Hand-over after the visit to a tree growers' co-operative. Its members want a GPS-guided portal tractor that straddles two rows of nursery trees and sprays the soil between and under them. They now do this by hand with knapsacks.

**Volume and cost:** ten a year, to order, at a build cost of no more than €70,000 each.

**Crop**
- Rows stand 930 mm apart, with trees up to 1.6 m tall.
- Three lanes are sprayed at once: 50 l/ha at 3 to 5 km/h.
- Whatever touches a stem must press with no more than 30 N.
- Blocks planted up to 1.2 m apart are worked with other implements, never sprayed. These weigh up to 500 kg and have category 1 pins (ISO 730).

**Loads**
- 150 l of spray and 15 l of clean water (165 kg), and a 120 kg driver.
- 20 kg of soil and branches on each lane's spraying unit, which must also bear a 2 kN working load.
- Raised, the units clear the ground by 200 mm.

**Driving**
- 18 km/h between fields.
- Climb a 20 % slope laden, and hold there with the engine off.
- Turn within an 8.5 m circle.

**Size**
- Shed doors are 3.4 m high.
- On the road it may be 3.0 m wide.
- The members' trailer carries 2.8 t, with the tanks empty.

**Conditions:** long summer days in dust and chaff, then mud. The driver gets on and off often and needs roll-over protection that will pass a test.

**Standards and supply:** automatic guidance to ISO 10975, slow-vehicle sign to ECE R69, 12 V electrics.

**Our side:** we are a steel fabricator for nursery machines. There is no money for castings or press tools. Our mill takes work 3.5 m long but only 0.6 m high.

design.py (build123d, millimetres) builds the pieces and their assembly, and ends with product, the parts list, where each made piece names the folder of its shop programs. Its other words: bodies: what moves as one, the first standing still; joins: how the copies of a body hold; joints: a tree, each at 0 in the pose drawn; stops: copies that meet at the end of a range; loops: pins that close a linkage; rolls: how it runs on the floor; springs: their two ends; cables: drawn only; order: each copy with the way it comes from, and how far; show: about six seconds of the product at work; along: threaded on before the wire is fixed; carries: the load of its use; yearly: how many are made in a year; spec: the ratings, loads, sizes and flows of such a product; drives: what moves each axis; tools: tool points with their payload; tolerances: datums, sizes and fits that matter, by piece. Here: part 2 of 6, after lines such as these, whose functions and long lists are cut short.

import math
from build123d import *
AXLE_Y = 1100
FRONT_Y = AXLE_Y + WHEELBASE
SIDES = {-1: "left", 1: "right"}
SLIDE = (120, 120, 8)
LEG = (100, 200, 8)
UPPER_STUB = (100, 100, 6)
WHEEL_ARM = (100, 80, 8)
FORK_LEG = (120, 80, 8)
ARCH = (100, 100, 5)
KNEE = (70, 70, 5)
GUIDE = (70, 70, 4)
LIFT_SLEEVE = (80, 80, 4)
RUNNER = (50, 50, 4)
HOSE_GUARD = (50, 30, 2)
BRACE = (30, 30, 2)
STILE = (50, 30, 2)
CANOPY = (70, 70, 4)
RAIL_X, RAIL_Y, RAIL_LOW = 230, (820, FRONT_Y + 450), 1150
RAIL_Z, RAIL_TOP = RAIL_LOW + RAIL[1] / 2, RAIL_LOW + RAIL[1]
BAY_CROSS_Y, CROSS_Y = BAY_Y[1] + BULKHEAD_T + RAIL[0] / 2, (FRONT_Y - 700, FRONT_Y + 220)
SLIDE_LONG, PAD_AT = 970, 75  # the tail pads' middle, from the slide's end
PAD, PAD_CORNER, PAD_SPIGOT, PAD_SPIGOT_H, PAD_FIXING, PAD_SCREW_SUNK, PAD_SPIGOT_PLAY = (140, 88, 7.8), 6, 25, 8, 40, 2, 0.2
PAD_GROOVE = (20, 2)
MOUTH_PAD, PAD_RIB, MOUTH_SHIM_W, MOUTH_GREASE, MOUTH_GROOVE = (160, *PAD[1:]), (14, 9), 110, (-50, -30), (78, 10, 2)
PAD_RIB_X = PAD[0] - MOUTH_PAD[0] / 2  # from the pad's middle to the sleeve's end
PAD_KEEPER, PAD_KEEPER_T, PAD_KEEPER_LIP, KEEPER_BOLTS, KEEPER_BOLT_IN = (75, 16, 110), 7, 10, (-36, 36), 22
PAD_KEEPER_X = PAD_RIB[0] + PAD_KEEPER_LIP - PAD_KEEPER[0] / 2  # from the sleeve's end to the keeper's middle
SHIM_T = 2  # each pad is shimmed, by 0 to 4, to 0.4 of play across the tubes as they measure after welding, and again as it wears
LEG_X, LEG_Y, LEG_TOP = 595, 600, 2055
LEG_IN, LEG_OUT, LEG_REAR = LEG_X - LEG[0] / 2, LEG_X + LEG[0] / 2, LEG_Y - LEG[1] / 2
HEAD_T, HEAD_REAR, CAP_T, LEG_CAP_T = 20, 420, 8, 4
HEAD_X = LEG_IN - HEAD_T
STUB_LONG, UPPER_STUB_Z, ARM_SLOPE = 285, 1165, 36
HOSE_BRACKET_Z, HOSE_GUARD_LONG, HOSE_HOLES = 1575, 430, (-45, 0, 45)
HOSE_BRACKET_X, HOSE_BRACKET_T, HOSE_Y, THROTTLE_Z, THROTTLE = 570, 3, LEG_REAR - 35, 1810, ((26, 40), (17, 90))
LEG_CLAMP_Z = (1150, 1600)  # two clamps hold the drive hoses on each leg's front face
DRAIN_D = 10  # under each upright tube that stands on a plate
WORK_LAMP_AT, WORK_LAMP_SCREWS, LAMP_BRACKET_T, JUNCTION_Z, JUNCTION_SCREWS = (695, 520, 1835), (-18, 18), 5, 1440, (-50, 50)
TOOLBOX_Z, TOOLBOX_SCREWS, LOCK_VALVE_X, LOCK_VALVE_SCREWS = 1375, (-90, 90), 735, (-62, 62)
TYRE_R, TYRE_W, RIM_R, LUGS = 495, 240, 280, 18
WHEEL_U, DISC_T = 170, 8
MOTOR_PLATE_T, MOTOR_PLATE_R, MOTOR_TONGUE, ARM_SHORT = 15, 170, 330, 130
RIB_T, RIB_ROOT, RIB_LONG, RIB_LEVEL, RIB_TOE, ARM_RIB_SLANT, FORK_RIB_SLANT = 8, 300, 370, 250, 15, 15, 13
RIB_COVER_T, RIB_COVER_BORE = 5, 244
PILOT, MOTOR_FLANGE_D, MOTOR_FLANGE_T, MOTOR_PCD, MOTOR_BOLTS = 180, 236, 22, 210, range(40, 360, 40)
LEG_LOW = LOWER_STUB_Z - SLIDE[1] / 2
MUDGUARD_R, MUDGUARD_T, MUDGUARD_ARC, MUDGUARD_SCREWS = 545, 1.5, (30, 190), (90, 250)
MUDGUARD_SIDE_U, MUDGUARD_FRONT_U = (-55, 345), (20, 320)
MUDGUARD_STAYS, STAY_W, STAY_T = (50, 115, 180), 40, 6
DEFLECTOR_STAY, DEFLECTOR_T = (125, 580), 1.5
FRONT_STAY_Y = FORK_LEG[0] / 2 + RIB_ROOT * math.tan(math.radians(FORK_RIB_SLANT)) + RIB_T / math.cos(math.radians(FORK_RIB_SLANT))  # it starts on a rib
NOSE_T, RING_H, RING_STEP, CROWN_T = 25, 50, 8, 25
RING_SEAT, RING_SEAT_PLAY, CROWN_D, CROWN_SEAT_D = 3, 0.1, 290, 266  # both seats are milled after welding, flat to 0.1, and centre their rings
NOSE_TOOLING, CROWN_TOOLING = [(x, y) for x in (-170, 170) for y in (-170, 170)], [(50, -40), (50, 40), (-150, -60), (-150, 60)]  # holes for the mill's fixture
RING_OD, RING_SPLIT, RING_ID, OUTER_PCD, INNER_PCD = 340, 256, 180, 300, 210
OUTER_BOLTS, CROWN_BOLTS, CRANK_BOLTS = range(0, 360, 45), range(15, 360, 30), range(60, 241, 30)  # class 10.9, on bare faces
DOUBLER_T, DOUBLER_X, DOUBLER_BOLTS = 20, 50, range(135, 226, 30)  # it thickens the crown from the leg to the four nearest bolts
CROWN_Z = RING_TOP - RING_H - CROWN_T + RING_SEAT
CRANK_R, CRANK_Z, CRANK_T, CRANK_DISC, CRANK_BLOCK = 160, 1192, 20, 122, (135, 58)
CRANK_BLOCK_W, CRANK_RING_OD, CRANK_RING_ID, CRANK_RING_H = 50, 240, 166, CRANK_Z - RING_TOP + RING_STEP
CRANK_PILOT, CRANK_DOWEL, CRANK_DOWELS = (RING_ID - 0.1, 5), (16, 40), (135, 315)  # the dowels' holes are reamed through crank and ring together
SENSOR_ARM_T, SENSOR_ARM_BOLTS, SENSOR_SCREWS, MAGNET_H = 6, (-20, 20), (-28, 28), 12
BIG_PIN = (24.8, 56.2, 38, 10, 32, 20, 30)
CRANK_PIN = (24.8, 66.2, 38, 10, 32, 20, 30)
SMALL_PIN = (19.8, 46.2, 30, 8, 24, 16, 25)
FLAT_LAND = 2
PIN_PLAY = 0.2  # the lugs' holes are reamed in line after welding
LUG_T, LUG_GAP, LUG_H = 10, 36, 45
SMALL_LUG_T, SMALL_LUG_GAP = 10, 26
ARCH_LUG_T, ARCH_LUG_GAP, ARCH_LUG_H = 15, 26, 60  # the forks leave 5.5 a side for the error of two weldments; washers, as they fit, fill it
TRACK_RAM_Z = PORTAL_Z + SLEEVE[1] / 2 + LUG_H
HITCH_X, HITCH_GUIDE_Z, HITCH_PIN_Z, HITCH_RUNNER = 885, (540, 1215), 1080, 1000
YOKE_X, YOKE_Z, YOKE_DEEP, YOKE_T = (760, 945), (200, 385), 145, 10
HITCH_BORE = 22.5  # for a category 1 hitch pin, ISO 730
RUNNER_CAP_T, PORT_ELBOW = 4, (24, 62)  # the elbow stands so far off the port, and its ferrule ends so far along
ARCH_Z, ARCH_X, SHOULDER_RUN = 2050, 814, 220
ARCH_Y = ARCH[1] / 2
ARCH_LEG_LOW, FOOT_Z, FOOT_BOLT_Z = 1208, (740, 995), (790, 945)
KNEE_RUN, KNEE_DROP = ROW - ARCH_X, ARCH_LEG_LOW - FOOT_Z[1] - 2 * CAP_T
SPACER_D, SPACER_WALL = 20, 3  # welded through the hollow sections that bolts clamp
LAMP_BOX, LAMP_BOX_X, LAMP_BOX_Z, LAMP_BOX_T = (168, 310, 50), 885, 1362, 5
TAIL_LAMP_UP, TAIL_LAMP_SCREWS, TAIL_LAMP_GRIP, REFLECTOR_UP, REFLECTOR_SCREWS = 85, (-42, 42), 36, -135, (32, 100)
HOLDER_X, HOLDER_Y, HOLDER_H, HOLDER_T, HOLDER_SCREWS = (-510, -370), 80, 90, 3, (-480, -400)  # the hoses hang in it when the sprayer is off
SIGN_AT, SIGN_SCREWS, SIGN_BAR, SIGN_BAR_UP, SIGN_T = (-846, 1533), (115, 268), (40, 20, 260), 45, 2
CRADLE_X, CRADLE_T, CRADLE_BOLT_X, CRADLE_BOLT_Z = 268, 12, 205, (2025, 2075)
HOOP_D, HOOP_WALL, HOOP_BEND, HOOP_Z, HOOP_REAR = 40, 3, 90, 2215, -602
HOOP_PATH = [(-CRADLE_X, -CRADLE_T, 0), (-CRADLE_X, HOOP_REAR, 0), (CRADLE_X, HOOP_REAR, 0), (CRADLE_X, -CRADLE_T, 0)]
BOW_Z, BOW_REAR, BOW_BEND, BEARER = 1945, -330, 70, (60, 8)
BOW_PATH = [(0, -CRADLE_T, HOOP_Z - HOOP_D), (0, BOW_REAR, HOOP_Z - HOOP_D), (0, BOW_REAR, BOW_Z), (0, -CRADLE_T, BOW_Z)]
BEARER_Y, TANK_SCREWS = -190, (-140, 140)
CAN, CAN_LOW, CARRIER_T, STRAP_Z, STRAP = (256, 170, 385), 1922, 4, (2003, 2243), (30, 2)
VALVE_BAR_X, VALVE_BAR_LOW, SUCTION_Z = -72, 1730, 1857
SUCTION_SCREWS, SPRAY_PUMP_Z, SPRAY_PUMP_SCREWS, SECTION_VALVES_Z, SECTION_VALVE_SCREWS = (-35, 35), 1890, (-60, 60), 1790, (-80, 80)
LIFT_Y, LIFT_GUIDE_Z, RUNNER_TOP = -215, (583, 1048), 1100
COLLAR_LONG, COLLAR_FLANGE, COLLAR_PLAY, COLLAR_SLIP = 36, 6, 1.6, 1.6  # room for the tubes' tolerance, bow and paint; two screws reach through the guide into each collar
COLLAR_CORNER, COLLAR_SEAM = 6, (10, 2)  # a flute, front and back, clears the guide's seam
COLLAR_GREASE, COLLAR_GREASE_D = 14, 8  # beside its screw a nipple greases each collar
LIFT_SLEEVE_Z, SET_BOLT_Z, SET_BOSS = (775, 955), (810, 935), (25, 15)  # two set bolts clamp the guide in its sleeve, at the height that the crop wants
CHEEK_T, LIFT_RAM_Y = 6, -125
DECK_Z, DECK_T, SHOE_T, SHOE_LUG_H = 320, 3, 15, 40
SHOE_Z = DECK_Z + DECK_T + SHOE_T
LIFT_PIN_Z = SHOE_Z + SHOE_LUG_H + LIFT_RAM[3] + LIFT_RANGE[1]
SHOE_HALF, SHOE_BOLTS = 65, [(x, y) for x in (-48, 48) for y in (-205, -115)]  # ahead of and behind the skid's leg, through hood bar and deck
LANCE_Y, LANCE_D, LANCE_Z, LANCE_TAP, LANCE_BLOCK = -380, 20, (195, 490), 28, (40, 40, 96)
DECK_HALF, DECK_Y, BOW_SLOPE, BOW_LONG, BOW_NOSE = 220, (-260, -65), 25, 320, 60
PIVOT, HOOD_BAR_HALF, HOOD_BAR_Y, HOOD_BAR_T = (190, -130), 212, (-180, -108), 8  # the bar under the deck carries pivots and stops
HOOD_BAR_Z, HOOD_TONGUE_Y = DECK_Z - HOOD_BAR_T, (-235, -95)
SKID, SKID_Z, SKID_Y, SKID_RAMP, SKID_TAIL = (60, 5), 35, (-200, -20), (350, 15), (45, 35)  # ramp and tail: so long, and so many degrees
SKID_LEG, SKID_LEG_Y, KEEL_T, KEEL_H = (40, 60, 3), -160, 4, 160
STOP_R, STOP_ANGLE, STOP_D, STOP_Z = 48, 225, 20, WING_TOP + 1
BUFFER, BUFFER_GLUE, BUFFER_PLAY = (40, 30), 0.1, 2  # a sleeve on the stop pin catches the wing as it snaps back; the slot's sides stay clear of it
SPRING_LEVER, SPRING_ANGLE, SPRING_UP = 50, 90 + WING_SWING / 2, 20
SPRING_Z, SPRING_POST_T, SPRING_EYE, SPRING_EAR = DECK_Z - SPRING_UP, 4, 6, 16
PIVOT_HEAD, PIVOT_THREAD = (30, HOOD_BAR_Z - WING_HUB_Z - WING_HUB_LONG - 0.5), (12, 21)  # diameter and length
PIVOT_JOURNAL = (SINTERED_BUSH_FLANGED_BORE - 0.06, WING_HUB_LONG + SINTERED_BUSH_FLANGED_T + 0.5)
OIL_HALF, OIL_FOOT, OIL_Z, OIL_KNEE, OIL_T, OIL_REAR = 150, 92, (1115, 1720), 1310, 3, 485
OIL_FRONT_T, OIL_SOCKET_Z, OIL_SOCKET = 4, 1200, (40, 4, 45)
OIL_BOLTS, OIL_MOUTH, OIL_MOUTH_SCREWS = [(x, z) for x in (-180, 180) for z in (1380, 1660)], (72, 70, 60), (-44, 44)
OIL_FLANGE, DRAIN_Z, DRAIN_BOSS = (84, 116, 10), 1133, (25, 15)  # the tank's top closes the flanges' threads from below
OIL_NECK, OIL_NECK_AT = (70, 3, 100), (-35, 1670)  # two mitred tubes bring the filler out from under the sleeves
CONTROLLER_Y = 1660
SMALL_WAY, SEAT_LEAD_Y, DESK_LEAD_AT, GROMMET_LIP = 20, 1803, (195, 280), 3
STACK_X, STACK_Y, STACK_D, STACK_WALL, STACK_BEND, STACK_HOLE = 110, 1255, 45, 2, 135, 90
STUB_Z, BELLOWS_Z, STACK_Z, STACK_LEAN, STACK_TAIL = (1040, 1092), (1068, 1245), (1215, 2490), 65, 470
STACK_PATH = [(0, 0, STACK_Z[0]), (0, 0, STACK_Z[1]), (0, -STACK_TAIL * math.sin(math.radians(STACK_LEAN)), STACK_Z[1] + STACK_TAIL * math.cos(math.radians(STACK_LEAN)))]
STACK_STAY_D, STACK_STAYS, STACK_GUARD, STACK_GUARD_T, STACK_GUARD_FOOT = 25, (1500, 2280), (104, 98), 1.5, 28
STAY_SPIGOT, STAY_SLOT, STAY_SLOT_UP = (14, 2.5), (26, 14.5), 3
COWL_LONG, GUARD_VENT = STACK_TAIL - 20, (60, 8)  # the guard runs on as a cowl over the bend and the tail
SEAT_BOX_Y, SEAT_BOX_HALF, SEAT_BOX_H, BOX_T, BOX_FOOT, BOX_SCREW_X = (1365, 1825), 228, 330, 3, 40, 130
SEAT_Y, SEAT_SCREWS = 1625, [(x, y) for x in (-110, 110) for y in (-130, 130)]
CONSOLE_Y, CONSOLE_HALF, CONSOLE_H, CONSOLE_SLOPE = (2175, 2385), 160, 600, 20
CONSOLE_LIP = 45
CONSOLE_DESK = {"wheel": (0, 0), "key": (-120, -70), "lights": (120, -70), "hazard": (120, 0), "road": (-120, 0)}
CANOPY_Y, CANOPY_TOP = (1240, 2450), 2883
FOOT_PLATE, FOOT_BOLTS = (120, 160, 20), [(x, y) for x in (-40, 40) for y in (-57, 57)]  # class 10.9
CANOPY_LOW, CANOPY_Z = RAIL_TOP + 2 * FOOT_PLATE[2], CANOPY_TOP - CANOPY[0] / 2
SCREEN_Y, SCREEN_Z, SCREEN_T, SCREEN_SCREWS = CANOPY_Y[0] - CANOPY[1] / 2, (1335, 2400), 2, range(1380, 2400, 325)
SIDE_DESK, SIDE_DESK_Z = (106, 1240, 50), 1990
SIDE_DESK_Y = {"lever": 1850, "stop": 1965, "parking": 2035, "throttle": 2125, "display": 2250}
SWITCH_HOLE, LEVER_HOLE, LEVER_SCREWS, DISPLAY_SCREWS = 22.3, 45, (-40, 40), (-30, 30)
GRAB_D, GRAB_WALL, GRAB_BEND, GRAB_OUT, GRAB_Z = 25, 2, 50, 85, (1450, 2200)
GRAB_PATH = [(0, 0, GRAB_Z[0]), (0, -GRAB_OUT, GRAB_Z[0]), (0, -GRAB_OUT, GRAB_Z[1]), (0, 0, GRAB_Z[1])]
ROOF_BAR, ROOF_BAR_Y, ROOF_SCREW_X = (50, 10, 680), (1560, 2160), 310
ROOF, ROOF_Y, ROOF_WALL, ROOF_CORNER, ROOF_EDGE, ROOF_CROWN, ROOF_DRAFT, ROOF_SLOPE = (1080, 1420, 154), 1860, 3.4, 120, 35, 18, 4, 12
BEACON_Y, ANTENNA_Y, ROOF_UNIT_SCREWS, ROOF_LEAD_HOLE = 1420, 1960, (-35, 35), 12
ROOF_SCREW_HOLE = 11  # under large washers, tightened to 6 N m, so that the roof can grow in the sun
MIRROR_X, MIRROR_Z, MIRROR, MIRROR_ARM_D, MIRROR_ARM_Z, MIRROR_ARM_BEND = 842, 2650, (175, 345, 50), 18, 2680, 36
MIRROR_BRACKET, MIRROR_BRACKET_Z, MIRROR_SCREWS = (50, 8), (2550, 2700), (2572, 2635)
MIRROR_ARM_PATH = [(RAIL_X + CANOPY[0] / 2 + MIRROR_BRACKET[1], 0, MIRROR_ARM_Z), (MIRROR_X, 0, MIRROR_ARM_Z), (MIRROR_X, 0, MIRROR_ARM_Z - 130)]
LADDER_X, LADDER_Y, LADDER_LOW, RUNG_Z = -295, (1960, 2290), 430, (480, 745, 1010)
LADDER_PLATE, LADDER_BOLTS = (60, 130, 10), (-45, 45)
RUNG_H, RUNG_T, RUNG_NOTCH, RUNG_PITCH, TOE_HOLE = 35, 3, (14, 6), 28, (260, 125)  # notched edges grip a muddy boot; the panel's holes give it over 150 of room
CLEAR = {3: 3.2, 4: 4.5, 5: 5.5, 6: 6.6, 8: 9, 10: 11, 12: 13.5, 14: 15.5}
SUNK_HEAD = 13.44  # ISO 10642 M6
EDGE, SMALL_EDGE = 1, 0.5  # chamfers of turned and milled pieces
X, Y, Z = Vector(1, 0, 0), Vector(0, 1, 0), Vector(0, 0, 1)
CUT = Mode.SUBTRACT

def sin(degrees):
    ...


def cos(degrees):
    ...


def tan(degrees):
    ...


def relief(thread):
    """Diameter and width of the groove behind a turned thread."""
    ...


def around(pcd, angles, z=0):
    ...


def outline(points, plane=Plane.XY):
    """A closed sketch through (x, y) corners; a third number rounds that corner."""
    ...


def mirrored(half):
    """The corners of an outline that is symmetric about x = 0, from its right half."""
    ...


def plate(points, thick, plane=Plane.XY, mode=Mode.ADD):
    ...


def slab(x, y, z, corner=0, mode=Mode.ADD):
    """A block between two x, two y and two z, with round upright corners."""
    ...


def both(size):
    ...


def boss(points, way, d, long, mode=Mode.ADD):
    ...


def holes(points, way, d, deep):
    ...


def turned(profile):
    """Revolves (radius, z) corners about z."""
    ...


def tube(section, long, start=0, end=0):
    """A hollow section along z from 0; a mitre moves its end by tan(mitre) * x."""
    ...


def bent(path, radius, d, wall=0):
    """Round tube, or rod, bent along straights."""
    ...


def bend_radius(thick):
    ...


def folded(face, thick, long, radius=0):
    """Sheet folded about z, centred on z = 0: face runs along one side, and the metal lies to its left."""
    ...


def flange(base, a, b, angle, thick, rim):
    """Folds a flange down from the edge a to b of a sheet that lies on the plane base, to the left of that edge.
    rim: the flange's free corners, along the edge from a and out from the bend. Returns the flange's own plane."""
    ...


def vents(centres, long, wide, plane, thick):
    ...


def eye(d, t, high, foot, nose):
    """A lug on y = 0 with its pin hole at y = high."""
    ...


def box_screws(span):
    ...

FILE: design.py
def make_oil_tank_back():
    with BuildPart() as back:
        plate(mirrored([(OIL_FOOT + 8, OIL_Z[0] - 6, 12), (205, 1350, 20), (205, 1690, 20), (OIL_HALF + 8, OIL_Z[1] + 8, 12)]), OIL_FRONT_T)
        holes(OIL_BOLTS, Z, CLEAR[8], OIL_FRONT_T)
        holes([(0, DRAIN_Z)], Z, CLEAR[12], OIL_FRONT_T)
        holes([(0, OIL_SOCKET_Z)], Z, OIL_SOCKET[0] - 2 * OIL_SOCKET[1], OIL_FRONT_T)
    return back.part


def make_oil_socket():
    d, wall, long = OIL_SOCKET
    with BuildPart() as socket:
        boss([(0, 0)], Z, d, long)
        holes([(0, 0)], Z, d - 2 * wall, long)
    return socket.part


def make_oil_neck():
    d, wall, long = OIL_NECK
    with BuildPart() as neck:
        boss([(0, 0)], Z, d, long + d)
        holes([(0, 0)], Z, d - 2 * wall, long + d)
        split(bisect_by=Plane(origin=(0, 0, long), z_dir=(-sin(45), 0, cos(45))), keep=Keep.BOTTOM)
    return neck.part


# Side legs and hitches

def make_slide():
    with BuildPart() as slide:
        tube(SLIDE, SLIDE_LONG)
        for out in (X, Y, -X, -Y):
            for d, along in ((PAD_SPIGOT, -PAD_FIXING), (6, PAD_FIXING)):
                holes([out * (SLIDE[0] / 2) + Z * (PAD_AT + along)], -out, d, SLIDE[2])
    return slide.part


def make_wear_pad():
    long, wide, thick = PAD
    with BuildPart() as pad:
        slab(both(long), both(wide), (0, thick), PAD_CORNER)
        chamfer(pad.edges().group_by(Axis.Z)[-1], EDGE)
        boss([(-PAD_FIXING, 0)], -Z, PAD_SPIGOT - PAD_SPIGOT_PLAY, PAD_SPIGOT_H)
        chamfer(pad.edges().group_by(Axis.Z)[0], EDGE)
        with Locations((PAD_FIXING, 0, thick)):
            CounterSinkHole(CLEAR[6] / 2, SUNK_HEAD / 2 + PAD_SCREW_SUNK, counter_sink_angle=90)
        slab(both(long), both(PAD_GROOVE[0]), (thick - PAD_GROOVE[1], thick), mode=CUT)
    return pad.part


def make_mouth_pad():
    (long, wide, thick), (rib, high) = MOUTH_PAD, PAD_RIB
    with BuildPart() as pad:
        slab(both(long), both(wide), (0, thick), PAD_CORNER)
        chamfer(pad.edges().group_by(Axis.Z)[-1], EDGE)
        slab((PAD_RIB_X, PAD_RIB_X + rib), both(wide), (-high, 0))
        vents([(0, 0)], *MOUTH_GROOVE[:2], Plane(origin=(MOUTH_GREASE[0], 0, thick), x_dir=Y, z_dir=Z), MOUTH_GROOVE[2])
        holes([MOUTH_GREASE], Z, CLEAR[6], thick)
    return pad.part


def make_mouth_shim():
    with BuildPart() as shim:
        slab(both(MOUTH_PAD[0]), both(MOUTH_SHIM_W), (0, SHIM_T), PAD_CORNER)
        slab((PAD_RIB_X - 0.3, PAD_RIB_X + PAD_RIB[0] + 0.3), both(MOUTH_PAD[1] + 1), (0, SHIM_T), mode=CUT)  # the rib holds it
        holes([MOUTH_GREASE], Z, DRAIN_D, SHIM_T)
    return shim.part


def make_pad_keeper():
    long, high, wide = PAD_KEEPER
    with BuildPart() as keeper:
        slab(both(long), both(high), both(wide))
        slab((-long / 2, long / 2 - PAD_KEEPER_LIP), (-high / 2, high / 2 - PAD_KEEPER_T), both(wide), mode=CUT)
        holes([(-PAD_KEEPER_X - KEEPER_BOLT_IN, high / 2, z) for z in KEEPER_BOLTS], -Y, CLEAR[10], PAD_KEEPER_T)
    return keeper.part


def make_pad_shim():
    with BuildPart() as shim:
        slab(both(PAD[0]), both(PAD[1]), (0, SHIM_T), PAD_CORNER)
        holes([(-PAD_FIXING, 0)], Z, PAD_SPIGOT + 0.5, SHIM_T)
        holes([(PAD_FIXING, 0)], Z, CLEAR[6], SHIM_T)
    return shim.part


def make_head_plate():
    with BuildPart() as head:
        reach = LEG_Y - HEAD_REAR
        plate(mirrored([(reach - 50, 1690, 20), (reach, 1850, 20), (reach, TRACK_RAM_Z + 38, 20)]), HEAD_T)
        slab(both(120), (1730, 1880), (0, HEAD_T), 40, CUT)  # welded to the leg round this window too
    return head.part


def make_gusset():
    with BuildPart() as gusset:
        plate([(0, 0), (120, 0), (120, -15), (15, -200), (0, -200)], LUG_T)
    return gusset.part


def make_left_leg():
    with BuildPart() as leg:
        tube(LEG, LEG_TOP - LEG_LOW)
        holes([(-LEG[0] / 2, 0, TOOLBOX_Z + z - LEG_LOW) for z in TOOLBOX_SCREWS], X, 8, LEG[2])
        holes([(0, LEG[1] / 2, z - LEG_LOW) for z in LEG_CLAMP_Z], -Y, 6, LEG[2])
    return leg.part


def make_right_leg():
    with BuildPart() as leg:
        tube(LEG, LEG_TOP - LEG_LOW)
        holes([(0, -LEG[1] / 2, JUNCTION_Z + z - LEG_LOW) for z in JUNCTION_SCREWS], Y, 6, LEG[2])
        holes([(0, LEG[1] / 2, z - LEG_LOW) for z in LEG_CLAMP_Z], -Y, 6, LEG[2])
    return leg.part


def make_leg_cap():
    with BuildPart() as cap:
        slab(both(LEG[0]), both(LEG[1]), (0, LEG_CAP_T), 2 * LEG[2])
    return cap.part


def make_upper_stub():
    with BuildPart() as stub:
        tube(UPPER_STUB, STUB_LONG)
        holes([(UPPER_STUB[0] / 2, 0, LOCK_VALVE_X - LEG_OUT + x) for x in LOCK_VALVE_SCREWS], -X, 6, UPPER_STUB[2])
    return stub.part


def make_lower_stub():
    with BuildPart() as stub:
        tube(SLIDE, STUB_LONG)
    return stub.part


def make_stub_cap():
    with BuildPart() as cap:
        slab(both(SLIDE[0]), both(SLIDE[1]), (0, CAP_T), 2 * SLIDE[2])
    return cap.part


def make_tube_cap():
    with BuildPart() as cap:
        slab(both(ARCH[0]), both(ARCH[1]), (0, CAP_T), 2 * ARCH[2])
    return cap.part


def make_wheel_arm():
    with BuildPart() as arm:
        tube(WHEEL_ARM, (AXLE_Y - LEG_REAR - SLIDE[0]) / cos(ARM_SLOPE) - ARM_SHORT, end=ARM_SLOPE)
    return arm.part


def make_hose_bracket():
    with BuildPart() as bracket:
        folded([(0, -45), (0, 0), (HEAD_REAR - HOSE_GUARD[1] - LEG_REAR - 5, 0)], HOSE_BRACKET_T, 140, 8)
        holes([(HOSE_Y - LEG_REAR, 0, x) for x in HOSE_HOLES], -Y, SMALL_WAY, HOSE_BRACKET_T)
        holes([(HEAD_REAR - HOSE_GUARD[1] / 2 - LEG_REAR, 0, s * (HOSE_BRACKET_X - HEAD_X)) for s in SIDES], -Y, DRAIN_D, HOSE_BRACKET_T)
    return bracket.part


def make_hose_guard():
    with BuildPart() as guard:
        tube(HOSE_GUARD, HOSE_GUARD_LONG)
    return guard.part


def make_lamp_bracket():
    reach = WORK_LAMP_AT[0] - LEG_OUT
    with BuildPart() as bracket:
        plate([(-reach, -40), (42, -40, 6), (42, 40, 6), (-reach, 40)], LAMP_BRACKET_T)
        holes([(0, z) for z in WORK_LAMP_SCREWS], Z, CLEAR[6], LAMP_BRACKET_T)
    return bracket.part


def guide_tube(span):
    long = span[1] - span[0]
    with BuildPart() as guide:
        tube(GUIDE, long)
        for z in (COLLAR_LONG / 2, long - COLLAR_LONG / 2):
            holes([(-GUIDE[0] / 2, 0, z)], X, 4, GUIDE[0])
            holes([(GUIDE[0] / 2, COLLAR_GREASE, z)], -X, 6, GUIDE[2])
    return guide.part


def make_hitch_guide():
    return guide_tube(HITCH_GUIDE_Z)


def make_hitch_runner():
    with BuildPart() as runner:
        tube(RUNNER, HITCH_RUNNER)
    return runner.part


def make_runner_cap():
    with BuildPart() as cap:
        slab(both(RUNNER[0] - RUNNER[2]), both(RUNNER[1] - RUNNER[2]), (0, RUNNER_CAP_T), 1.5 * RUNNER[2])  # its weld stays within the tube, which passes the collars
    return cap.part


def make_hitch_yoke():
    half, high = (YOKE_X[1] - YOKE_X[0]) / 2, YOKE_Z[1] - YOKE_Z[0]
    with BuildPart() as yoke:
        folded([(half, -high), (half, 0), (-half, 0), (-half, -high)], YOKE_T, YOKE_DEEP, 12)
        holes([(-half, 45 - high, 0)], X, HITCH_BORE, 2 * half)
        holes([(HITCH_X - sum(YOKE_X) / 2, 0, 0)], -Y, DRAIN_D, YOKE_T)
    return yoke.part


def make_guide_collar():
    wall = GUIDE[2]
    body, bore = GUIDE[0] - 2 * wall - COLLAR_SLIP, RUNNER[0] + COLLAR_PLAY
    with BuildPart() as collar:
        slab(both(body), both(body), (0, COLLAR_LONG), COLLAR_CORNER)
        chamfer(collar.edges().group_by(Axis.Z)[-1], EDGE)
        holes([(0, s * (body / 2 + COLLAR_SEAM[0] / 2 - COLLAR_SEAM[1])) for s in SIDES], Z, COLLAR_SEAM[0], COLLAR_LONG)
        slab(both(GUIDE[0]), both(GUIDE[1]), (-COLLAR_FLANGE, 0), 2 * wall)
        slab(both(bore), both(bore), (-COLLAR_FLANGE, COLLAR_LONG), COLLAR_CORNER, CUT)
        holes([(-body / 2, 0, COLLAR_LONG / 2)], X, CLEAR[4], body)
        holes([(-body / 2, s * COLLAR_GREASE, COLLAR_LONG / 2) for s in SIDES], X, COLLAR_GREASE_D, body)
    return collar.part


def shoulder_pin(size):
    shank, grip, head, high, flats, thread, long = size
    r, (root, groove) = shank / 2, relief(thread)
    with BuildPart() as pin:
        turned([(0, high), (head / 2 - EDGE, high), (head / 2, high - EDGE), (head / 2, 0), (r, 0), (r, EDGE - grip), (r - EDGE, -grip), (root / 2, -grip), (root / 2, -grip - groove),
                (thread / 2, -grip - groove), (thread / 2, 2 * EDGE - grip - long), (thread / 2 - 2 * EDGE, -grip - long), (0, -grip - long)])
        for s in SIDES:
            slab(sorted((s * flats / 2, s * head)), both(head), (FLAT_LAND, high), mode=CUT)
    return pin.part


def make_big_pin():
    return shoulder_pin(BIG_PIN)


def make_crank_pin():
    return shoulder_pin(CRANK_PIN)


def make_small_pin():
    return shoulder_pin(SMALL_PIN)


# Wheel carriers and steering

def make_motor_plate():
    with BuildPart() as carrier:
        boss([(0, 0)], Z, 2 * MOTOR_PLATE_R, MOTOR_PLATE_T)
        plate([(0, -150), (MOTOR_TONGUE, -68, 20), (MOTOR_TONGUE, 68, 20), (0, 150)], MOTOR_PLATE_T)
        holes([(0, 0)], Z, PILOT, MOTOR_PLATE_T)
        holes(around(MOTOR_PCD, MOTOR_BOLTS), Z, 12, MOTOR_PLATE_T)
    return carrier.part


def make_motor_rib():
    high = WHEEL_ARM[1]
    with BuildPart() as rib:
        plate([(0, 0), (RIB_LONG, 0), (RIB_LONG, RIB_TOE), (RIB_LEVEL, high), (0, high)], RIB_T)
    return rib.part


def make_rib_cover():
    with BuildPart() as cover:
        plate([(60, -130, 6), (RIB_ROOT, -74, 20), (RIB_ROOT + 50, -25, 20), (RIB_ROOT + 50, 25, 20), (RIB_ROOT, 74, 20), (60, 130, 6)], RIB_COVER_T)
        holes([(0, 0)], Z, RIB_COVER_BORE, RIB_COVER_T)
    return cover.part


def make_mudguard_stay():
    top = math.sqrt(MUDGUARD_R ** 2 - (STAY_W / 2) ** 2)
    with BuildPart() as stay:
        folded([(MUDGUARD_SCREWS[1] + 30, top), (MOTOR_PLATE_T, top), (MOTOR_PLATE_T, 125)], STAY_T, STAY_W, 12)
        holes([(u, top, 0) for u in MUDGUARD_SCREWS], -Y, 8, STAY_T)
    return stay.part


def mudguard(span, hand):
    """Rolled about z, with x forward and y up; hand is -1 where the wheel lies toward -z."""
    def strip(u, angles, mode):
        radial = Plane(origin=(0, 0, 0), x_dir=(cos(angles[0]), sin(angles[0])), z_dir=(sin(angles[0]), -cos(angles[0])))
        section = [(r, hand * u[k]) for r, k in ((MUDGUARD_R, 0), (MUDGUARD_R + MUDGUARD_T, 0), (MUDGUARD_R + MUDGUARD_T, 1), (MUDGUARD_R, 1))]
        revolve(outline(section, radial), Axis.Z, angles[1] - angles[0], mode=mode)

    with BuildPart() as guard:
        strip(span, MUDGUARD_ARC, Mode.ADD)
        if span[0] < 0:
            strip((span[0], 5), (173 - ARM_SLOPE, 187 - ARM_SLOPE), CUT)  # the wheel arm passes here
        else:
            strip((span[0], WHEEL_U - DOUBLER_X + 15), (74, 106), CUT)  # the crown's doubler dips in here
        for a in MUDGUARD_STAYS:
            out = Vector(cos(a), sin(a))
            holes([out * (MUDGUARD_R - 1) + Z * (hand * u) for u in MUDGUARD_SCREWS], out, CLEAR[8], MUDGUARD_T + 2)
    return guard.part


def make_left_mudguard():
    return mudguard(MUDGUARD_SIDE_U, -1)


def make_right_mudguard():
    return mudguard(MUDGUARD_SIDE_U, 1)


def make_front_mudguard():
    return mudguard(MUDGUARD_FRONT_U, 1)


def make_deflector_stay():
    with BuildPart() as stay:
        tube(RUNNER, DEFLECTOR_STAY[1] - DEFLECTOR_STAY[0])
    return stay.part


def make_front_deflector_stay():
    with BuildPart() as stay:
        tube(RUNNER, DEFLECTOR_STAY[1] - FRONT_STAY_Y, start=-FORK_RIB_SLANT)
    return stay.part


def make_deflector_brace():
    with BuildPart() as brace:
        tube(BRACE, 2 * WHEEL_U + RUNNER[0])
    return brace.part


def make_deflector():
    half = WHEEL_U + RUNNER[0]
    with BuildPart() as deflector:
        folded(mirrored([(half, TYRE_R + 20), (half, 600), (0, 780)])[::-1], DEFLECTOR_T, 420)
    return deflector.part


def make_fork_leg():
    with BuildPart() as leg:
        tube(FORK_LEG, CROWN_Z - TYRE_R - ARM_SHORT)
    return leg.part


def make_fork_crown():
    reach = WHEEL_U + FORK_LEG[1] + 12
    with BuildPart() as crown:
        boss([(0, 0)], Z, CROWN_D, CROWN_T)
        plate([(0, -140), (0, 140), (-reach, 95, 20), (-reach, -95, 20)], CROWN_T)
        holes([(0, 0, CROWN_T)], -Z, CROWN_SEAT_D, RING_SEAT)
        boss([(0, 0, CROWN_T)], -Z, RING_ID - RING_SEAT_PLAY, RING_SEAT)
        holes(CROWN_TOOLING, Z, CLEAR[6], CROWN_T)
        holes(around(INNER_PCD, CROWN_BOLTS), Z, 14, CROWN_T)
    return crown.part


def make_crown_doubler():
    (wide, deep, wall), reach = FORK_LEG, WHEEL_U + FORK_LEG[1]
    with BuildPart() as doubler:
        plate([(-DOUBLER_X, -121, 20), (-DOUBLER_X, 121, 20), (-reach, 87, 10), (-reach, -87, 10)], DOUBLER_T)
        slab((-reach - deep, -WHEEL_U), both(wide + 1), (0, DOUBLER_T), 2 * wall, CUT)
        holes([(x, y) for x, y in CROWN_TOOLING if x < 0], Z, CLEAR[6], DOUBLER_T)
        holes(around(INNER_PCD, DOUBLER_BOLTS), Z, 14, DOUBLER_T)
    return doubler.part


def make_crank_ring():
    high, outer, inner, pilot, deep = CRANK_RING_H, CRANK_RING_OD / 2, CRANK_RING_ID / 2, CRANK_PILOT[0] / 2, CRANK_PILOT[1]
    with BuildPart() as ring:
        turned([(inner, -deep), (pilot - EDGE, -deep), (pilot, EDGE - deep), (pilot, 0), (outer - EDGE, 0), (outer, EDGE), (outer, high - EDGE), (outer - EDGE, high), (inner, high)])
        holes(around(INNER_PCD, CRANK_BOLTS), Z, CLEAR[12], high)
        holes(around(INNER_PCD, CRANK_DOWELS), Z, CRANK_DOWEL[0], high)
    return ring.part


def crank_nose():
    """The crank's end round its pin, with room for the block between its two plates."""
    (x, y), rim = CRANK_BLOCK, CRANK_BLOCK_W / 2 + 6
    return [(x - rim, -30, 8), (CRANK_R + 30, -30, 29), (CRANK_R + 30, 25, 20), (x + rim, y + rim, 8), (x - rim, y + rim, 8)]


def make_crank():
    with BuildPart() as crank:
        nose = crank_nose()
        boss([(0, 0)], Z, 2 * CRANK_DISC, CRANK_T)
        plate([(0, nose[0][1]), *nose[1:-1], (0, nose[-1][1])], CRANK_T)
        holes([(CRANK_R, 0)], Z, CRANK_PIN[0] + PIN_PLAY, CRANK_T)
        holes(around(INNER_PCD, CRANK_BOLTS), Z, CLEAR[12], CRANK_T)
        holes(around(INNER_PCD, CRANK_DOWELS), Z, CRANK_DOWEL[0], CRANK_T)
        holes([(0, 0)], Z, 8, CRANK_T)
    return crank.part


def make_crank_top():
    with BuildPart() as top:
        plate(crank_nose(), LUG_T)
        holes([(CRANK_R, 0)], Z, CRANK_PIN[0] + PIN_PLAY, LUG_T)
    return top.part

def make_crank_block():
    with BuildPart() as block:
        slab(both(CRANK_BLOCK_W), both(CRANK_BLOCK_W), (0, LUG_GAP))
    return block.part


def make_sensor_arm():
    reach = CROSS_Y[1] - FRONT_Y
    with BuildPart() as arm:
        slab(both(80), (-30, reach + 20), (0, SENSOR_ARM_T), 10)
        holes([(x, 0) for x in SENSOR_SCREWS], Z, 6, SENSOR_ARM_T)
        holes([(x, reach) for x in SENSOR_ARM_BOLTS], Z, CLEAR[6], SENSOR_ARM_T)
        holes([(0, 0)], Z, 30, SENSOR_ARM_T)
    return arm.part


# Driver's place

def seat_box_section():
    return [(SEAT_BOX_Y[0], 0), (SEAT_BOX_Y[0], SEAT_BOX_H), (SEAT_BOX_Y[1], SEAT_BOX_H), (SEAT_BOX_Y[1], 0)]


def console_section():
    rise = (CONSOLE_Y[1] - CONSOLE_Y[0]) * tan(CONSOLE_SLOPE)
    return [(CONSOLE_Y[0], 0), (CONSOLE_Y[0], CONSOLE_H), (CONSOLE_Y[1], CONSOLE_H + rise), (CONSOLE_Y[1], 0)]


def console_seam():
    return (CONSOLE_Y[1], console_section()[2][1] - CONSOLE_LIP)


def desk():
    """The console's sloping top, in the console's own coordinates: x to the right, y up the slope."""
    (y0, z0), (y1, z1) = console_section()[1:3]
    return Plane(origin=((y0 + y1) / 2, (z0 + z1) / 2), x_dir=Z, z_dir=(-sin(CONSOLE_SLOPE), cos(CONSOLE_SLOPE))).offset(BOX_T)


def cover(inside, half, span):
    """A folded sheet that stands on the floor, with screw holes in the feet that it has beyond the ends of span."""
    folded(inside, BOX_T, 2 * half, 4)
    holes([(y, 0, x) for x, y in box_screws(span)], Y, CLEAR[6], BOX_T)


def hat_side(section):
    plate([(y, z, 4) if z else (y, 1) for y, z in section], BOX_T)


def make_seat_box():
    with BuildPart() as box:
        cover([(SEAT_BOX_Y[0] - BOX_FOOT, 0), *seat_box_section(), (SEAT_BOX_Y[1] + BOX_FOOT, 0)], SEAT_BOX_HALF, SEAT_BOX_Y)
        holes([(SEAT_Y + y, SEAT_BOX_H, x) for x, y in SEAT_SCREWS], Y, CLEAR[8], BOX_T)
        holes([(SEAT_LEAD_Y, SEAT_BOX_H, 0)], Y, SMALL_WAY, BOX_T)
        holes([(SEAT_BOX_Y[0], *DESK_LEAD_AT[::-1])], -X, SMALL_WAY, BOX_T)
    return box.part


def make_seat_box_side():
    with BuildPart() as side:
        hat_side(seat_box_section())
        vents([(sum(SEAT_BOX_Y) / 2, z) for z in (210, 240, 270)], 260, 10, Plane.XY, BOX_T)  # the battery breathes here
        vents([(CONTROLLER_Y, 115)], 240, 120, Plane.XY, BOX_T)  # hand hole to isolator, fuses and plugs
    return side.part


def column_screws():
    return [(x, y) for x in both(124) for y in both(84)]


def make_console():
    top = desk()
    with BuildPart() as console:
        cover([(CONSOLE_Y[0] - BOX_FOOT, 0), *console_section()[:3], console_seam()], CONSOLE_HALF, CONSOLE_Y)
        for unit, spot in CONSOLE_DESK.items():
            holes([top.from_local_coords(spot)], -top.z_dir, 104 if unit == "wheel" else SWITCH_HOLE, BOX_T)
        holes([top.from_local_coords(p) for p in column_screws()], -top.z_dir, CLEAR[8], BOX_T)
    return console.part


def make_console_front():
    with BuildPart() as front:
        cover([console_seam(), (CONSOLE_Y[1], 0), (CONSOLE_Y[1] + BOX_FOOT, 0)], CONSOLE_HALF, CONSOLE_Y)
    return front.part


def make_console_side():
    with BuildPart() as side:
        hat_side(console_section())
    return side.part


def make_rear_canopy_post():
    with BuildPart() as post:
        tube(CANOPY, CANOPY_Z - CANOPY_LOW, end=45)
        holes([(CANOPY[0] / 2, 0, z - CANOPY_LOW) for z in SCREEN_SCREWS], -X, 6, CANOPY[2])
    return post.part


def make_front_canopy_post():
    with BuildPart() as post:
        tube(CANOPY, CANOPY_Z - CANOPY_LOW, end=45)
        holes([(0, -CANOPY[1] / 2, z - CANOPY_LOW) for z in MIRROR_SCREWS], Y, 6, CANOPY[1])
    return post.part


def make_canopy_rail():
    with BuildPart() as rail:
        tube(CANOPY, CANOPY_Y[1] - CANOPY_Y[0], -45, 45)
    return rail.part


def make_canopy_beam():
    with BuildPart() as beam:
        tube(CANOPY, 2 * RAIL_X - CANOPY[1])
    return beam.part


def make_grab_rail():
    with BuildPart() as rail:
        bent(GRAB_PATH, GRAB_BEND, GRAB_D, GRAB_WALL)
    return rail.part


def make_side_desk():
    wide, long, high = SIDE_DESK
    spot = lambda unit, x=0, y=0: (x, 0, sum(CANOPY_Y) / 2 - SIDE_DESK_Y[unit] - y)
    with BuildPart() as channel:
        folded([(wide / 2, -high), (wide / 2, 0), (-wide / 2, 0), (-wide / 2, -high)], BOX_T, long, 4)
        for unit, d in (("lever", LEVER_HOLE), ("stop", SWITCH_HOLE), ("parking", SWITCH_HOLE), ("throttle", LEVER_HOLE), ("display", 16)):
            holes([spot(unit)], -Y, d, BOX_T)
        holes([spot(unit, y=y) for unit in ("lever", "throttle") for y in LEVER_SCREWS] + [spot("display", x) for x in DISPLAY_SCREWS], -Y, CLEAR[6], BOX_T)
    return channel.part


def guard_screws():
    return [(STACK_X + x, z) for x in both(STACK_GUARD[0] + STACK_GUARD_FOOT + 4) for z in SCREEN_SCREWS]


def make_hose_screen():
    with BuildPart() as screen:
        slab(both(2 * RAIL_X + CANOPY[0] - 16), SCREEN_Z, (0, SCREEN_T), 15)
        holes([(s * RAIL_X, z) for s in SIDES for z in SCREEN_SCREWS] + guard_screws(), Z, CLEAR[6], SCREEN_T)
        holes([(STACK_X, STACK_STAYS[0])], Z, CLEAR[8], SCREEN_T)
        vents([(STAY_SLOT_UP, 0)], *STAY_SLOT, Plane(origin=(STACK_X, STACK_STAYS[1]), x_dir=Y, z_dir=Z), SCREEN_T)
    return screen.part


def make_exhaust_stack():
    with BuildPart() as stack:
        bent(STACK_PATH, STACK_BEND, STACK_D, STACK_WALL)
    return stack.part


def make_stack_stay():
    long = STACK_Y - STACK_D / 2 - SCREEN_Y
    with BuildPart() as stay:
        boss([(0, 0)], Z, STACK_STAY_D, long)
        holes([(0, 0)], Z, 8, long)
    return stay.part


def make_sliding_stay():
    (spigot, deep), r, long = STAY_SPIGOT, STACK_STAY_D / 2, STACK_Y - STACK_D / 2 - SCREEN_Y
    with BuildPart() as stay:
        turned([(0, -deep), (spigot / 2 - SMALL_EDGE, -deep), (spigot / 2, SMALL_EDGE - deep), (spigot / 2, 0), (r, 0), (r, long), (0, long)])
        holes([(0, 0, -deep)], Z, 8, long + deep)
    return stay.part


def guard_mitre(y):
    """Where guard and cowl meet, so far out from the screen: from the corner of the stack's path."""
    return (y - STACK_Y + SCREEN_Y) * tan(STACK_LEAN / 2)


def make_stack_guard():
    (wide, deep), low = STACK_GUARD, SCREEN_Z[0]
    near, far = STACK_GUARD_T + bend_radius(STACK_GUARD_T), deep - bend_radius(STACK_GUARD_T)
    foot, top = (STACK_Z[1] + guard_mitre(y) for y in (near, far))
    with BuildPart(mode=Mode.PRIVATE) as hat:
        folded(mirrored([(wide / 2 + STACK_GUARD_FOOT, 0), (wide / 2, 0), (wide / 2, deep)])[::-1], STACK_GUARD_T, top - low)
    with BuildPart() as guard:
        with Locations((0, 0, (low + top) / 2)):
            add(hat.part)
        plate([(0, foot), (near, foot), (far, top), (0, top)], 2 * wide, Plane.YZ.offset(-wide), CUT)
        holes([(x - STACK_X, 0, z) for x, z in guard_screws()], Y, CLEAR[6], STACK_GUARD_T)
        for s in SIDES:
            vents([(deep / 2, z) for z in range(low + 50, STACK_Z[1] - 50, 80)], *GUARD_VENT, Plane.YZ.offset(s * wide / 2), STACK_GUARD_T)
    return guard.part


def make_stack_cowl():
    """Its middle lies at the origin, and z runs along the stack's tail."""
    (wide, deep), edge = STACK_GUARD, 5
    far = deep - bend_radius(STACK_GUARD_T)
    long = COWL_LONG + guard_mitre(far)
    with BuildPart() as cowl:
        folded(mirrored([(wide / 2, edge), (wide / 2, deep)])[::-1], STACK_GUARD_T, long)
        plate([(edge, -long / 2), (far, -long / 2), (edge, guard_mitre(far) - guard_mitre(edge) - long / 2)], 2 * wide, Plane.YZ.offset(-wide), CUT)
        for s in SIDES:
            vents([(deep / 2, z) for z in range(-140, 181, 80)], *GUARD_VENT, Plane.YZ.offset(s * wide / 2), STACK_GUARD_T)
    return cowl.part


def make_foot_plate():
    with BuildPart() as foot:
        slab(both(FOOT_PLATE[0]), both(FOOT_PLATE[1]), (0, FOOT_PLATE[2]), 12)
        holes(FOOT_BOLTS, Z, CLEAR[14], FOOT_PLATE[2])
    return foot.part


def make_roof_bar():
    wide, thick, long = ROOF_BAR
    with BuildPart() as bar:
        slab(both(long), both(wide), (0, thick), 10)
        holes([(s * ROOF_SCREW_X, 0) for s in SIDES], Z, 8, thick)
    return bar.part


def roof_body(inset, below=0):
    """The roof's shape, so far inside its skin and so far on below its rim."""
    wide, long, high = ROOF
    grow = below * tan(ROOF_DRAFT) - inset / cos(ROOF_DRAFT)
    eaves = high - ROOF_CROWN - inset * (cos(ROOF_DRAFT) - sin(ROOF_SLOPE)) / cos(ROOF_DRAFT + ROOF_SLOPE)
    with BuildPart() as body:
        with BuildSketch(Plane.XY.offset(-below)):
            RectangleRounded(wide + 2 * grow, long + 2 * grow, ROOF_CORNER + grow)
        extrude(amount=eaves + below, taper=ROOF_DRAFT)
        extrude(body.faces().sort_by(Axis.Z)[-1], amount=high - inset - eaves, taper=90 - ROOF_SLOPE)
        fillet(body.edges().filter_by_position(Axis.Z, eaves - 0.1, eaves + 0.1), ROOF_EDGE - inset)
    return body.part


def make_roof():
    with BuildPart() as roof:
        add(roof_body(0))
        add(roof_body(ROOF_WALL, 5), mode=CUT)
        holes([(s * ROOF_SCREW_X, y - ROOF_Y, ROOF[2]) for s in SIDES for y in ROOF_BAR_Y], -Z, ROOF_SCREW_HOLE, ROOF_WALL)
        holes([(x, y - ROOF_Y, ROOF[2]) for x in ROOF_UNIT_SCREWS for y in (BEACON_Y, ANTENNA_Y)], -Z, CLEAR[6], ROOF_WALL)
        holes([(0, y - ROOF_Y, ROOF[2]) for y in (BEACON_Y, ANTENNA_Y)], -Z, ROOF_LEAD_HOLE, ROOF_WALL)
    return roof.part


def make_mirror_arm():
    with BuildPart() as arm:
        bent(MIRROR_ARM_PATH, MIRROR_ARM_BEND, MIRROR_ARM_D)
    return arm.part


def make_mirror_bracket():
    wide, thick = MIRROR_BRACKET
    with BuildPart() as bracket:
        slab(both(wide), MIRROR_BRACKET_Z, (0, thick), 10)
        holes([(0, z) for z in MIRROR_SCREWS], Z, CLEAR[6], thick)
    return bracket.part


def make_ladder_stile():
    with BuildPart() as stile:
        tube(STILE, RAIL_TOP - LADDER_PLATE[2] - LADDER_LOW)
    return stile.part


def make_ladder_rung():
    half, long, (wide, deep) = STILE[0] / 2, LADDER_Y[1] - LADDER_Y[0] - STILE[1], RUNG_NOTCH
    along = [(n - 4.5) * RUNG_PITCH for n in range(10)]
    with BuildPart() as rung:
        folded([(-half, 0), (-half, -RUNG_H), (half, -RUNG_H), (half, 0)], RUNG_T, long, 4)
        for z in along:
            slab(both(STILE[0]), (-deep, 0), (z - wide / 2, z + wide / 2), mode=CUT)
        holes([(0, -RUNG_H, z) for z in along], Y, 12, RUNG_T)  # mud falls through
    return rung.part


def make_ladder_plate():
    with BuildPart() as top:
        slab(both(LADDER_PLATE[0]), both(LADDER_PLATE[1]), (0, LADDER_PLATE[2]), 12)
        holes([(0, y) for y in LADDER_BOLTS], Z, CLEAR[10], LADDER_PLATE[2])
    return top.part


# Tool arch and cradle

def make_arch_beam():
    half = ARCH_X - SHOULDER_RUN
    with BuildPart() as beam:
        tube(ARCH, 2 * half, -22.5, 22.5)
        holes([(z - ARCH_Z, -ARCH_Y, half + s * CRADLE_BOLT_X) for s in SIDES for z in CRADLE_BOLT_Z], Y, SPACER_D, ARCH[1])
        holes([(ARCH[0] / 2, ARCH_Y - HOLDER_Y + 25, half + x) for x in HOLDER_SCREWS], -X, 6, ARCH[2])
    return beam.part


def make_arch_shoulder():
    with BuildPart() as shoulder:
        tube(ARCH, SHOULDER_RUN / cos(45), -22.5, 22.5)
    return shoulder.part


def make_arch_leg():
    with BuildPart() as leg:
        tube(ARCH, ARCH_Z - SHOULDER_RUN - ARCH_LEG_LOW, end=22.5)
    return leg.part


def make_arch_centre_leg():
    low = FOOT_Z[1] + CAP_T
    with BuildPart() as leg:
        tube(ARCH, ARCH_Z - ARCH_Y - low)
        holes([(0, -ARCH_Y, SPRAY_PUMP_Z + z - low) for z in SPRAY_PUMP_SCREWS], Y, 5, ARCH[2])
        holes([(ARCH_Y, 0, SECTION_VALVES_Z + z - low) for z in SECTION_VALVE_SCREWS], -X, 5, ARCH[2])
    return leg.part


def make_arch_knee():
    lean = math.degrees(math.atan2(KNEE_RUN, KNEE_DROP))
    with BuildPart() as knee:
        tube(KNEE, math.hypot(KNEE_RUN, KNEE_DROP), lean, lean)
    return knee.part


def make_arch_foot():
    with BuildPart() as foot:
        tube(KNEE, FOOT_Z[1] - FOOT_Z[0])
        holes([(-KNEE[0] / 2, 0, z - FOOT_Z[0]) for z in FOOT_BOLT_Z], X, SPACER_D, KNEE[0])
    return foot.part


def spacer(long):
    with BuildPart() as sleeve:
        boss([(0, 0)], Z, SPACER_D, long)
        holes([(0, 0)], Z, SPACER_D - 2 * SPACER_WALL, long)
    return sleeve.part


def make_beam_spacer():
    return spacer(ARCH[1])


def make_foot_spacer():
    return spacer(LIFT_SLEEVE[0])


def make_arch_lug():
    with BuildPart() as lug:
        eye(BIG_PIN[0], ARCH_LUG_T, ARCH_LUG_H, 78, 35)
    return lug.part


def make_lamp_box():
    wide, high, deep = LAMP_BOX
    back = bend_radius(LAMP_BOX_T) + LAMP_BOX_T
    corners = [Vector(x * (wide / 2 - back), y * (high / 2 - back)) for x, y in ((-1, -1), (1, -1), (1, 1), (-1, 1))]
    with BuildPart() as box:
        plate([(c.X, c.Y) for c in corners], LAMP_BOX_T)
        for a, b in zip(corners, corners[1:] + corners[:1]):
            gap, long = (b - a).normalized() * 2, (b - a).length - 4
            flange(Plane.XY, a + gap, b - gap, 90, LAMP_BOX_T, [(0, deep - back, 4), (long, deep - back, 4)])
        holes([(x, TAIL_LAMP_UP) for x in TAIL_LAMP_SCREWS] + [(0, REFLECTOR_UP + z) for z in REFLECTOR_SCREWS], Z, 4, LAMP_BOX_T)
        holes([(0, TAIL_LAMP_UP)], Z, 12, LAMP_BOX_T)
    return box.part


def make_sign_bar():
    wide, thick, long = SIGN_BAR
    with BuildPart() as bar:
        slab(both(wide), both(thick), (0, long))
        holes([(0, -thick / 2, z - SIGN_BAR_UP) for z in SIGN_SCREWS], Y, 8, thick)
    return bar.part


def make_hose_holder():
    (left, right), r = HOLDER_X, bend_radius(HOLDER_T)
    with BuildPart() as holder:
        plate([(left, -42, 8), (right, -42, 8), (right, -r), (left, -r)], HOLDER_T, Plane.XY.offset(-HOLDER_T))
        holes([(x, -25) for x in HOLDER_SCREWS], -Z, CLEAR[6], HOLDER_T)
        foot = Plane(origin=(0, 0, 0), x_dir=X, z_dir=-Z)
        upright = flange(foot, (left, r), (right, r), 90, HOLDER_T, [(0, 15, 10), (60, HOLDER_H - 9, 35), (right - left, HOLDER_H - 9, 20)])
        vents([(92, -52)], 60, 28, upright, HOLDER_T)
    return holder.part


def make_cradle_plate():
    with BuildPart() as upright:
        (inner, outer), (low, high), bolts = (CRADLE_X + x for x in both(54)), (BOW_Z - 30, HOOP_Z + 30), CRADLE_BOLT_X - 20
        plate([(inner, low, 10), (outer, low, 10), (outer, high, 10), (inner, high, 10), (inner, ARCH_Z + 110, 20), (bolts, ARCH_Z + 45, 20), (bolts, ARCH_Z - 45, 20), (inner, ARCH_Z - 85, 20)], CRADLE_T)
        holes([(CRADLE_BOLT_X, z) for z in CRADLE_BOLT_Z], Z, CLEAR[12], CRADLE_T)
    return upright.part


def make_tank_hoop():
    with BuildPart() as hoop:
        bent(HOOP_PATH, HOOP_BEND, HOOP_D, HOOP_WALL)
    return hoop.part


def make_cradle_bow():
    with BuildPart() as bow:
        bent(BOW_PATH, BOW_BEND, HOOP_D, HOOP_WALL)
    return bow.part


def make_tank_bearer():
    with BuildPart() as bearer:
        slab(both(2 * CRADLE_X + 30), both(BEARER[0]), (0, BEARER[1]), 8)
        holes([(x, 0) for x in TANK_SCREWS], Z, CLEAR[8], BEARER[1])
    return bearer.part


def make_can_carrier():
    half, knee, bar = CAN[0] / 2 + 1, CAN_LOW + bend_radius(CARRIER_T), -VALVE_BAR_X
    with BuildPart() as carrier:
        plate([(-half, knee), (half, knee), (half, STRAP_Z[1] + 25, 8), (-half, STRAP_Z[1] + 25, 8)], CARRIER_T)
        flange(Plane.XY, (-half, knee), (bar - 25, knee), 90, CARRIER_T, [(0, 90, 15), (half + bar - 25, 90, 15)])  # shelf
        plate([(bar - 18, knee), (bar - 18, VALVE_BAR_LOW, 8), (bar + 18, VALVE_BAR_LOW, 8), (bar + 18, knee)], CARRIER_T)
        holes([(bar, SUCTION_Z + z) for z in SUCTION_SCREWS], Z, CLEAR[6], CARRIER_T)
    return carrier.part


def make_can_strap():
    half, deep = CAN[0] / 2 + 1, CAN[1] + CARRIER_T + 1
    with BuildPart() as strap:
        folded([(half, 0), (half, -deep), (-half, -deep), (-half, 0)], STRAP[1], STRAP[0], 8)
    return strap.part


# Lifts and hoods

def make_lift_guide():
    return guide_tube(LIFT_GUIDE_Z)


def make_lift_sleeve():
    with BuildPart() as sleeve:
        tube(LIFT_SLEEVE, LIFT_SLEEVE_Z[1] - LIFT_SLEEVE_Z[0])
        holes([(LIFT_SLEEVE[0] / 2, 0, z - LIFT_SLEEVE_Z[0]) for z in SET_BOLT_Z], -X, CLEAR[12], LIFT_SLEEVE[2])
    return sleeve.part


def make_set_boss():
    with BuildPart() as nut:
        boss([(0, 0)], Z, *SET_BOSS)
        holes([(0, 0)], Z, 12, SET_BOSS[1])
    return nut.part


def make_lift_cheek():
    with BuildPart() as cheek:
        (low, high), (foot_low, foot_high) = LIFT_SLEEVE_Z, (FOOT_BOLT_Z[0] - 35, FOOT_BOLT_Z[1] + 35)
        plate([(LIFT_Y - 25, low + 5, 8), (LIFT_Y + 45, low + 5, 20), (LIFT_Y + 110, foot_low, 20), (ARCH_Y + 35, foot_low, 12), (ARCH_Y + 35, foot_high, 12),
               (LIFT_Y + 110, foot_high, 20), (LIFT_Y + 45, high, 20), (LIFT_Y - 25, high, 8)], CHEEK_T)
        holes([(ARCH_Y, z) for z in FOOT_BOLT_Z] + [(LIFT_Y, z) for z in SET_BOLT_Z], Z, CLEAR[12], CHEEK_T)
        holes([(-70, sum(FOOT_BOLT_Z) / 2)], Z, 110, CHEEK_T)
    return cheek.part


def make_lift_lug():
    face, top, nose = LIFT_Y + GUIDE[1] / 2, LIFT_GUIDE_Z[1], 22
    with BuildPart() as lug:
        plate([(face, top - 90), (face + 10, top - 90), (face + 31, top - 50, 20), (face + 31, LIFT_PIN_Z - nose, 3), (LIFT_RAM_Y + nose, LIFT_PIN_Z - nose, 20),
               (LIFT_RAM_Y + nose, LIFT_PIN_Z + nose, 20), (face + 2, LIFT_PIN_Z + nose, 20), (face + 2, top), (face, top - 2)], SMALL_LUG_T)
        holes([(LIFT_RAM_Y, LIFT_PIN_Z)], Z, SMALL_PIN[0] + PIN_PLAY, SMALL_LUG_T)
    return lug.part


def make_lift_runner():
    with BuildPart() as runner:
        tube(RUNNER, RUNNER_TOP - SHOE_Z)
    return runner.part


def make_shoe():
    with BuildPart() as shoe:
        plate(mirrored([(LANCE_BLOCK[2] / 2 + 6, LANCE_Y - 26, 6), (SHOE_HALF, -260, 20), (SHOE_HALF, LIFT_RAM_Y + 40, 12)]), SHOE_T)
        holes(SHOE_BOLTS, Z, 8, SHOE_T)
        holes([(0, LANCE_Y)], Z, LANCE_D + 2, SHOE_T)
        holes([(0, LIFT_Y)], Z, DRAIN_D, SHOE_T)  # drains the runner
    return shoe.part


def make_shoe_lug():
    with BuildPart() as lug:
        eye(SMALL_PIN[0], SMALL_LUG_T, SHOE_LUG_H, 56, 22)
    return lug.part


def make_lance_block():
    wide, high, long = LANCE_BLOCK
    with BuildPart() as block:
        slab(both(wide), both(high), both(long))
        holes([(0, -high / 2, 0)], Y, LANCE_D + 0.5, high)
        holes([(-wide / 2, 0, 0)], X, 8, wide / 2)
    return block.part


def make_lance():
    with BuildPart() as lance:
        boss([(0, 0)], Z, LANCE_D, LANCE_Z[1] - LANCE_Z[0])
        holes([(0, 0)], Z, 10, LANCE_TAP)
    return lance.part


def make_deck():
    with BuildPart() as deck:
        plate(mirrored([(DECK_HALF - 45, DECK_Y[0], 20), (DECK_HALF, DECK_Y[0] + 80, 20), (DECK_HALF, DECK_Y[1])]), DECK_T)
        taper, lip = DECK_HALF - BOW_NOSE, 20
        bow = flange(Plane.XY, (DECK_HALF, DECK_Y[1]), (-DECK_HALF, DECK_Y[1]), BOW_SLOPE, DECK_T, [(0, lip), (taper, BOW_LONG), (2 * DECK_HALF - taper, BOW_LONG), (2 * DECK_HALF, lip)])
        edge = math.hypot(taper, BOW_LONG - lip)
        skirt = [(95, 170, 15), (edge, 55, 15)]
        flange(bow, (0, -lip), (taper, -BOW_LONG), 80, DECK_T, skirt)
        flange(bow, (2 * DECK_HALF - taper, -BOW_LONG), (2 * DECK_HALF, -lip), 80, DECK_T, [(edge - u, v, r) for u, v, r in skirt[::-1]])
        holes(SHOE_BOLTS, Z, CLEAR[8], DECK_T)
        holes([(0, LIFT_Y)], Z, DRAIN_D, DECK_T)  # under the shoe's drain
    return deck.part


def make_hood_bar():
    (rear, front), (tail, nose) = HOOD_BAR_Y, HOOD_TONGUE_Y
    with BuildPart() as bar:
        plate(mirrored([(SHOE_HALF, tail, 10), (SHOE_HALF, rear, 20), (HOOD_BAR_HALF, rear, 10), (HOOD_BAR_HALF, front, 10), (SHOE_HALF + 20, front, 10), (SHOE_HALF, nose, 10)]), HOOD_BAR_T)
        holes(SHOE_BOLTS, Z, CLEAR[8], HOOD_BAR_T)
        holes([(0, LIFT_Y)], Z, DRAIN_D, HOOD_BAR_T)
    return bar.part


def make_skid_leg():
    with BuildPart() as leg:
        tube(SKID_LEG, HOOD_BAR_Z - SKID_Z - SKID[1])
        holes([(0, -SKID_LEG[1] / 2, 10)], Y, 6, SKID_LEG[2])  # vent and drain
    return leg.part


def make_skid_keel():
    (long, slope), thick, root = SKID_RAMP, SKID[1], SKID_LEG_Y + SKID_LEG[1] / 2
    knee = Vector(SKID_Y[1] - thick * tan(slope / 2), SKID_Z + thick)
    nose = knee + Vector(cos(slope), sin(slope)) * (long - 15)
    with BuildPart() as keel:
        plate([(root, knee.Y), (knee.X, knee.Y, bend_radius(thick)), (nose.X, nose.Y), (nose.X - 10, nose.Y + 10, 8), (root, knee.Y + KEEL_H)], KEEL_T)
    return keel.part


def make_skid():
    tip = lambda y, way, long, slope: (y + way * long * cos(slope), SKID_Z + long * sin(slope))
    with BuildPart() as skid:
        folded([tip(SKID_Y[0], -1, *SKID_TAIL), (SKID_Y[0], SKID_Z), (SKID_Y[1], SKID_Z), tip(SKID_Y[1], 1, *SKID_RAMP)], SKID[1], SKID[0])
    return skid.part


def make_pivot_pin():
    (head, high), (journal, long), (thread, threaded) = PIVOT_HEAD, PIVOT_JOURNAL, PIVOT_THREAD
    r, shoulder, (root, groove) = journal / 2, -high - long, relief(thread)
    with BuildPart() as pin:
        turned([(0, 0), (head / 2, 0), (head / 2, -high), (r, -high), (r, shoulder + SMALL_EDGE), (r - SMALL_EDGE, shoulder), (root / 2, shoulder), (root / 2, shoulder - groove),
                (thread / 2, shoulder - groove), (thread / 2, shoulder - threaded + EDGE), (thread / 2 - EDGE, shoulder - threaded), (0, shoulder - threaded)])
    return pin.part


def make_stop_pin():
    with BuildPart() as pin:
        boss([(0, 0)], -Z, STOP_D, HOOD_BAR_Z - STOP_Z)
    return pin.part


def make_stop_buffer():
    (d, long), bore = BUFFER, STOP_D / 2 + BUFFER_GLUE
    with BuildPart() as buffer:
        turned([(bore, 0), (d / 2, 0), (d / 2, long), (bore + EDGE, long), (bore, long - EDGE)])
    return buffer.part


def make_spring_post():
    """It stands on y = 0; the spring's hook pulls along x, on the edge of the eye at x = 0."""
    centre, r = (-SPRING_EYE / 2, SPRING_UP), SPRING_EAR / 2
    with BuildPart() as post:
        plate([(-20, 0), (-1, 0), (-1, SPRING_UP), (centre[0] - r, SPRING_UP)], SPRING_POST_T, Plane.XY.offset(-SPRING_POST_T / 2))
        boss([(*centre, -SPRING_POST_T / 2)], Z, SPRING_EAR, SPRING_POST_T)
        holes([(*centre, -SPRING_POST_T / 2)], Z, SPRING_EYE, SPRING_POST_T)
    return post.part
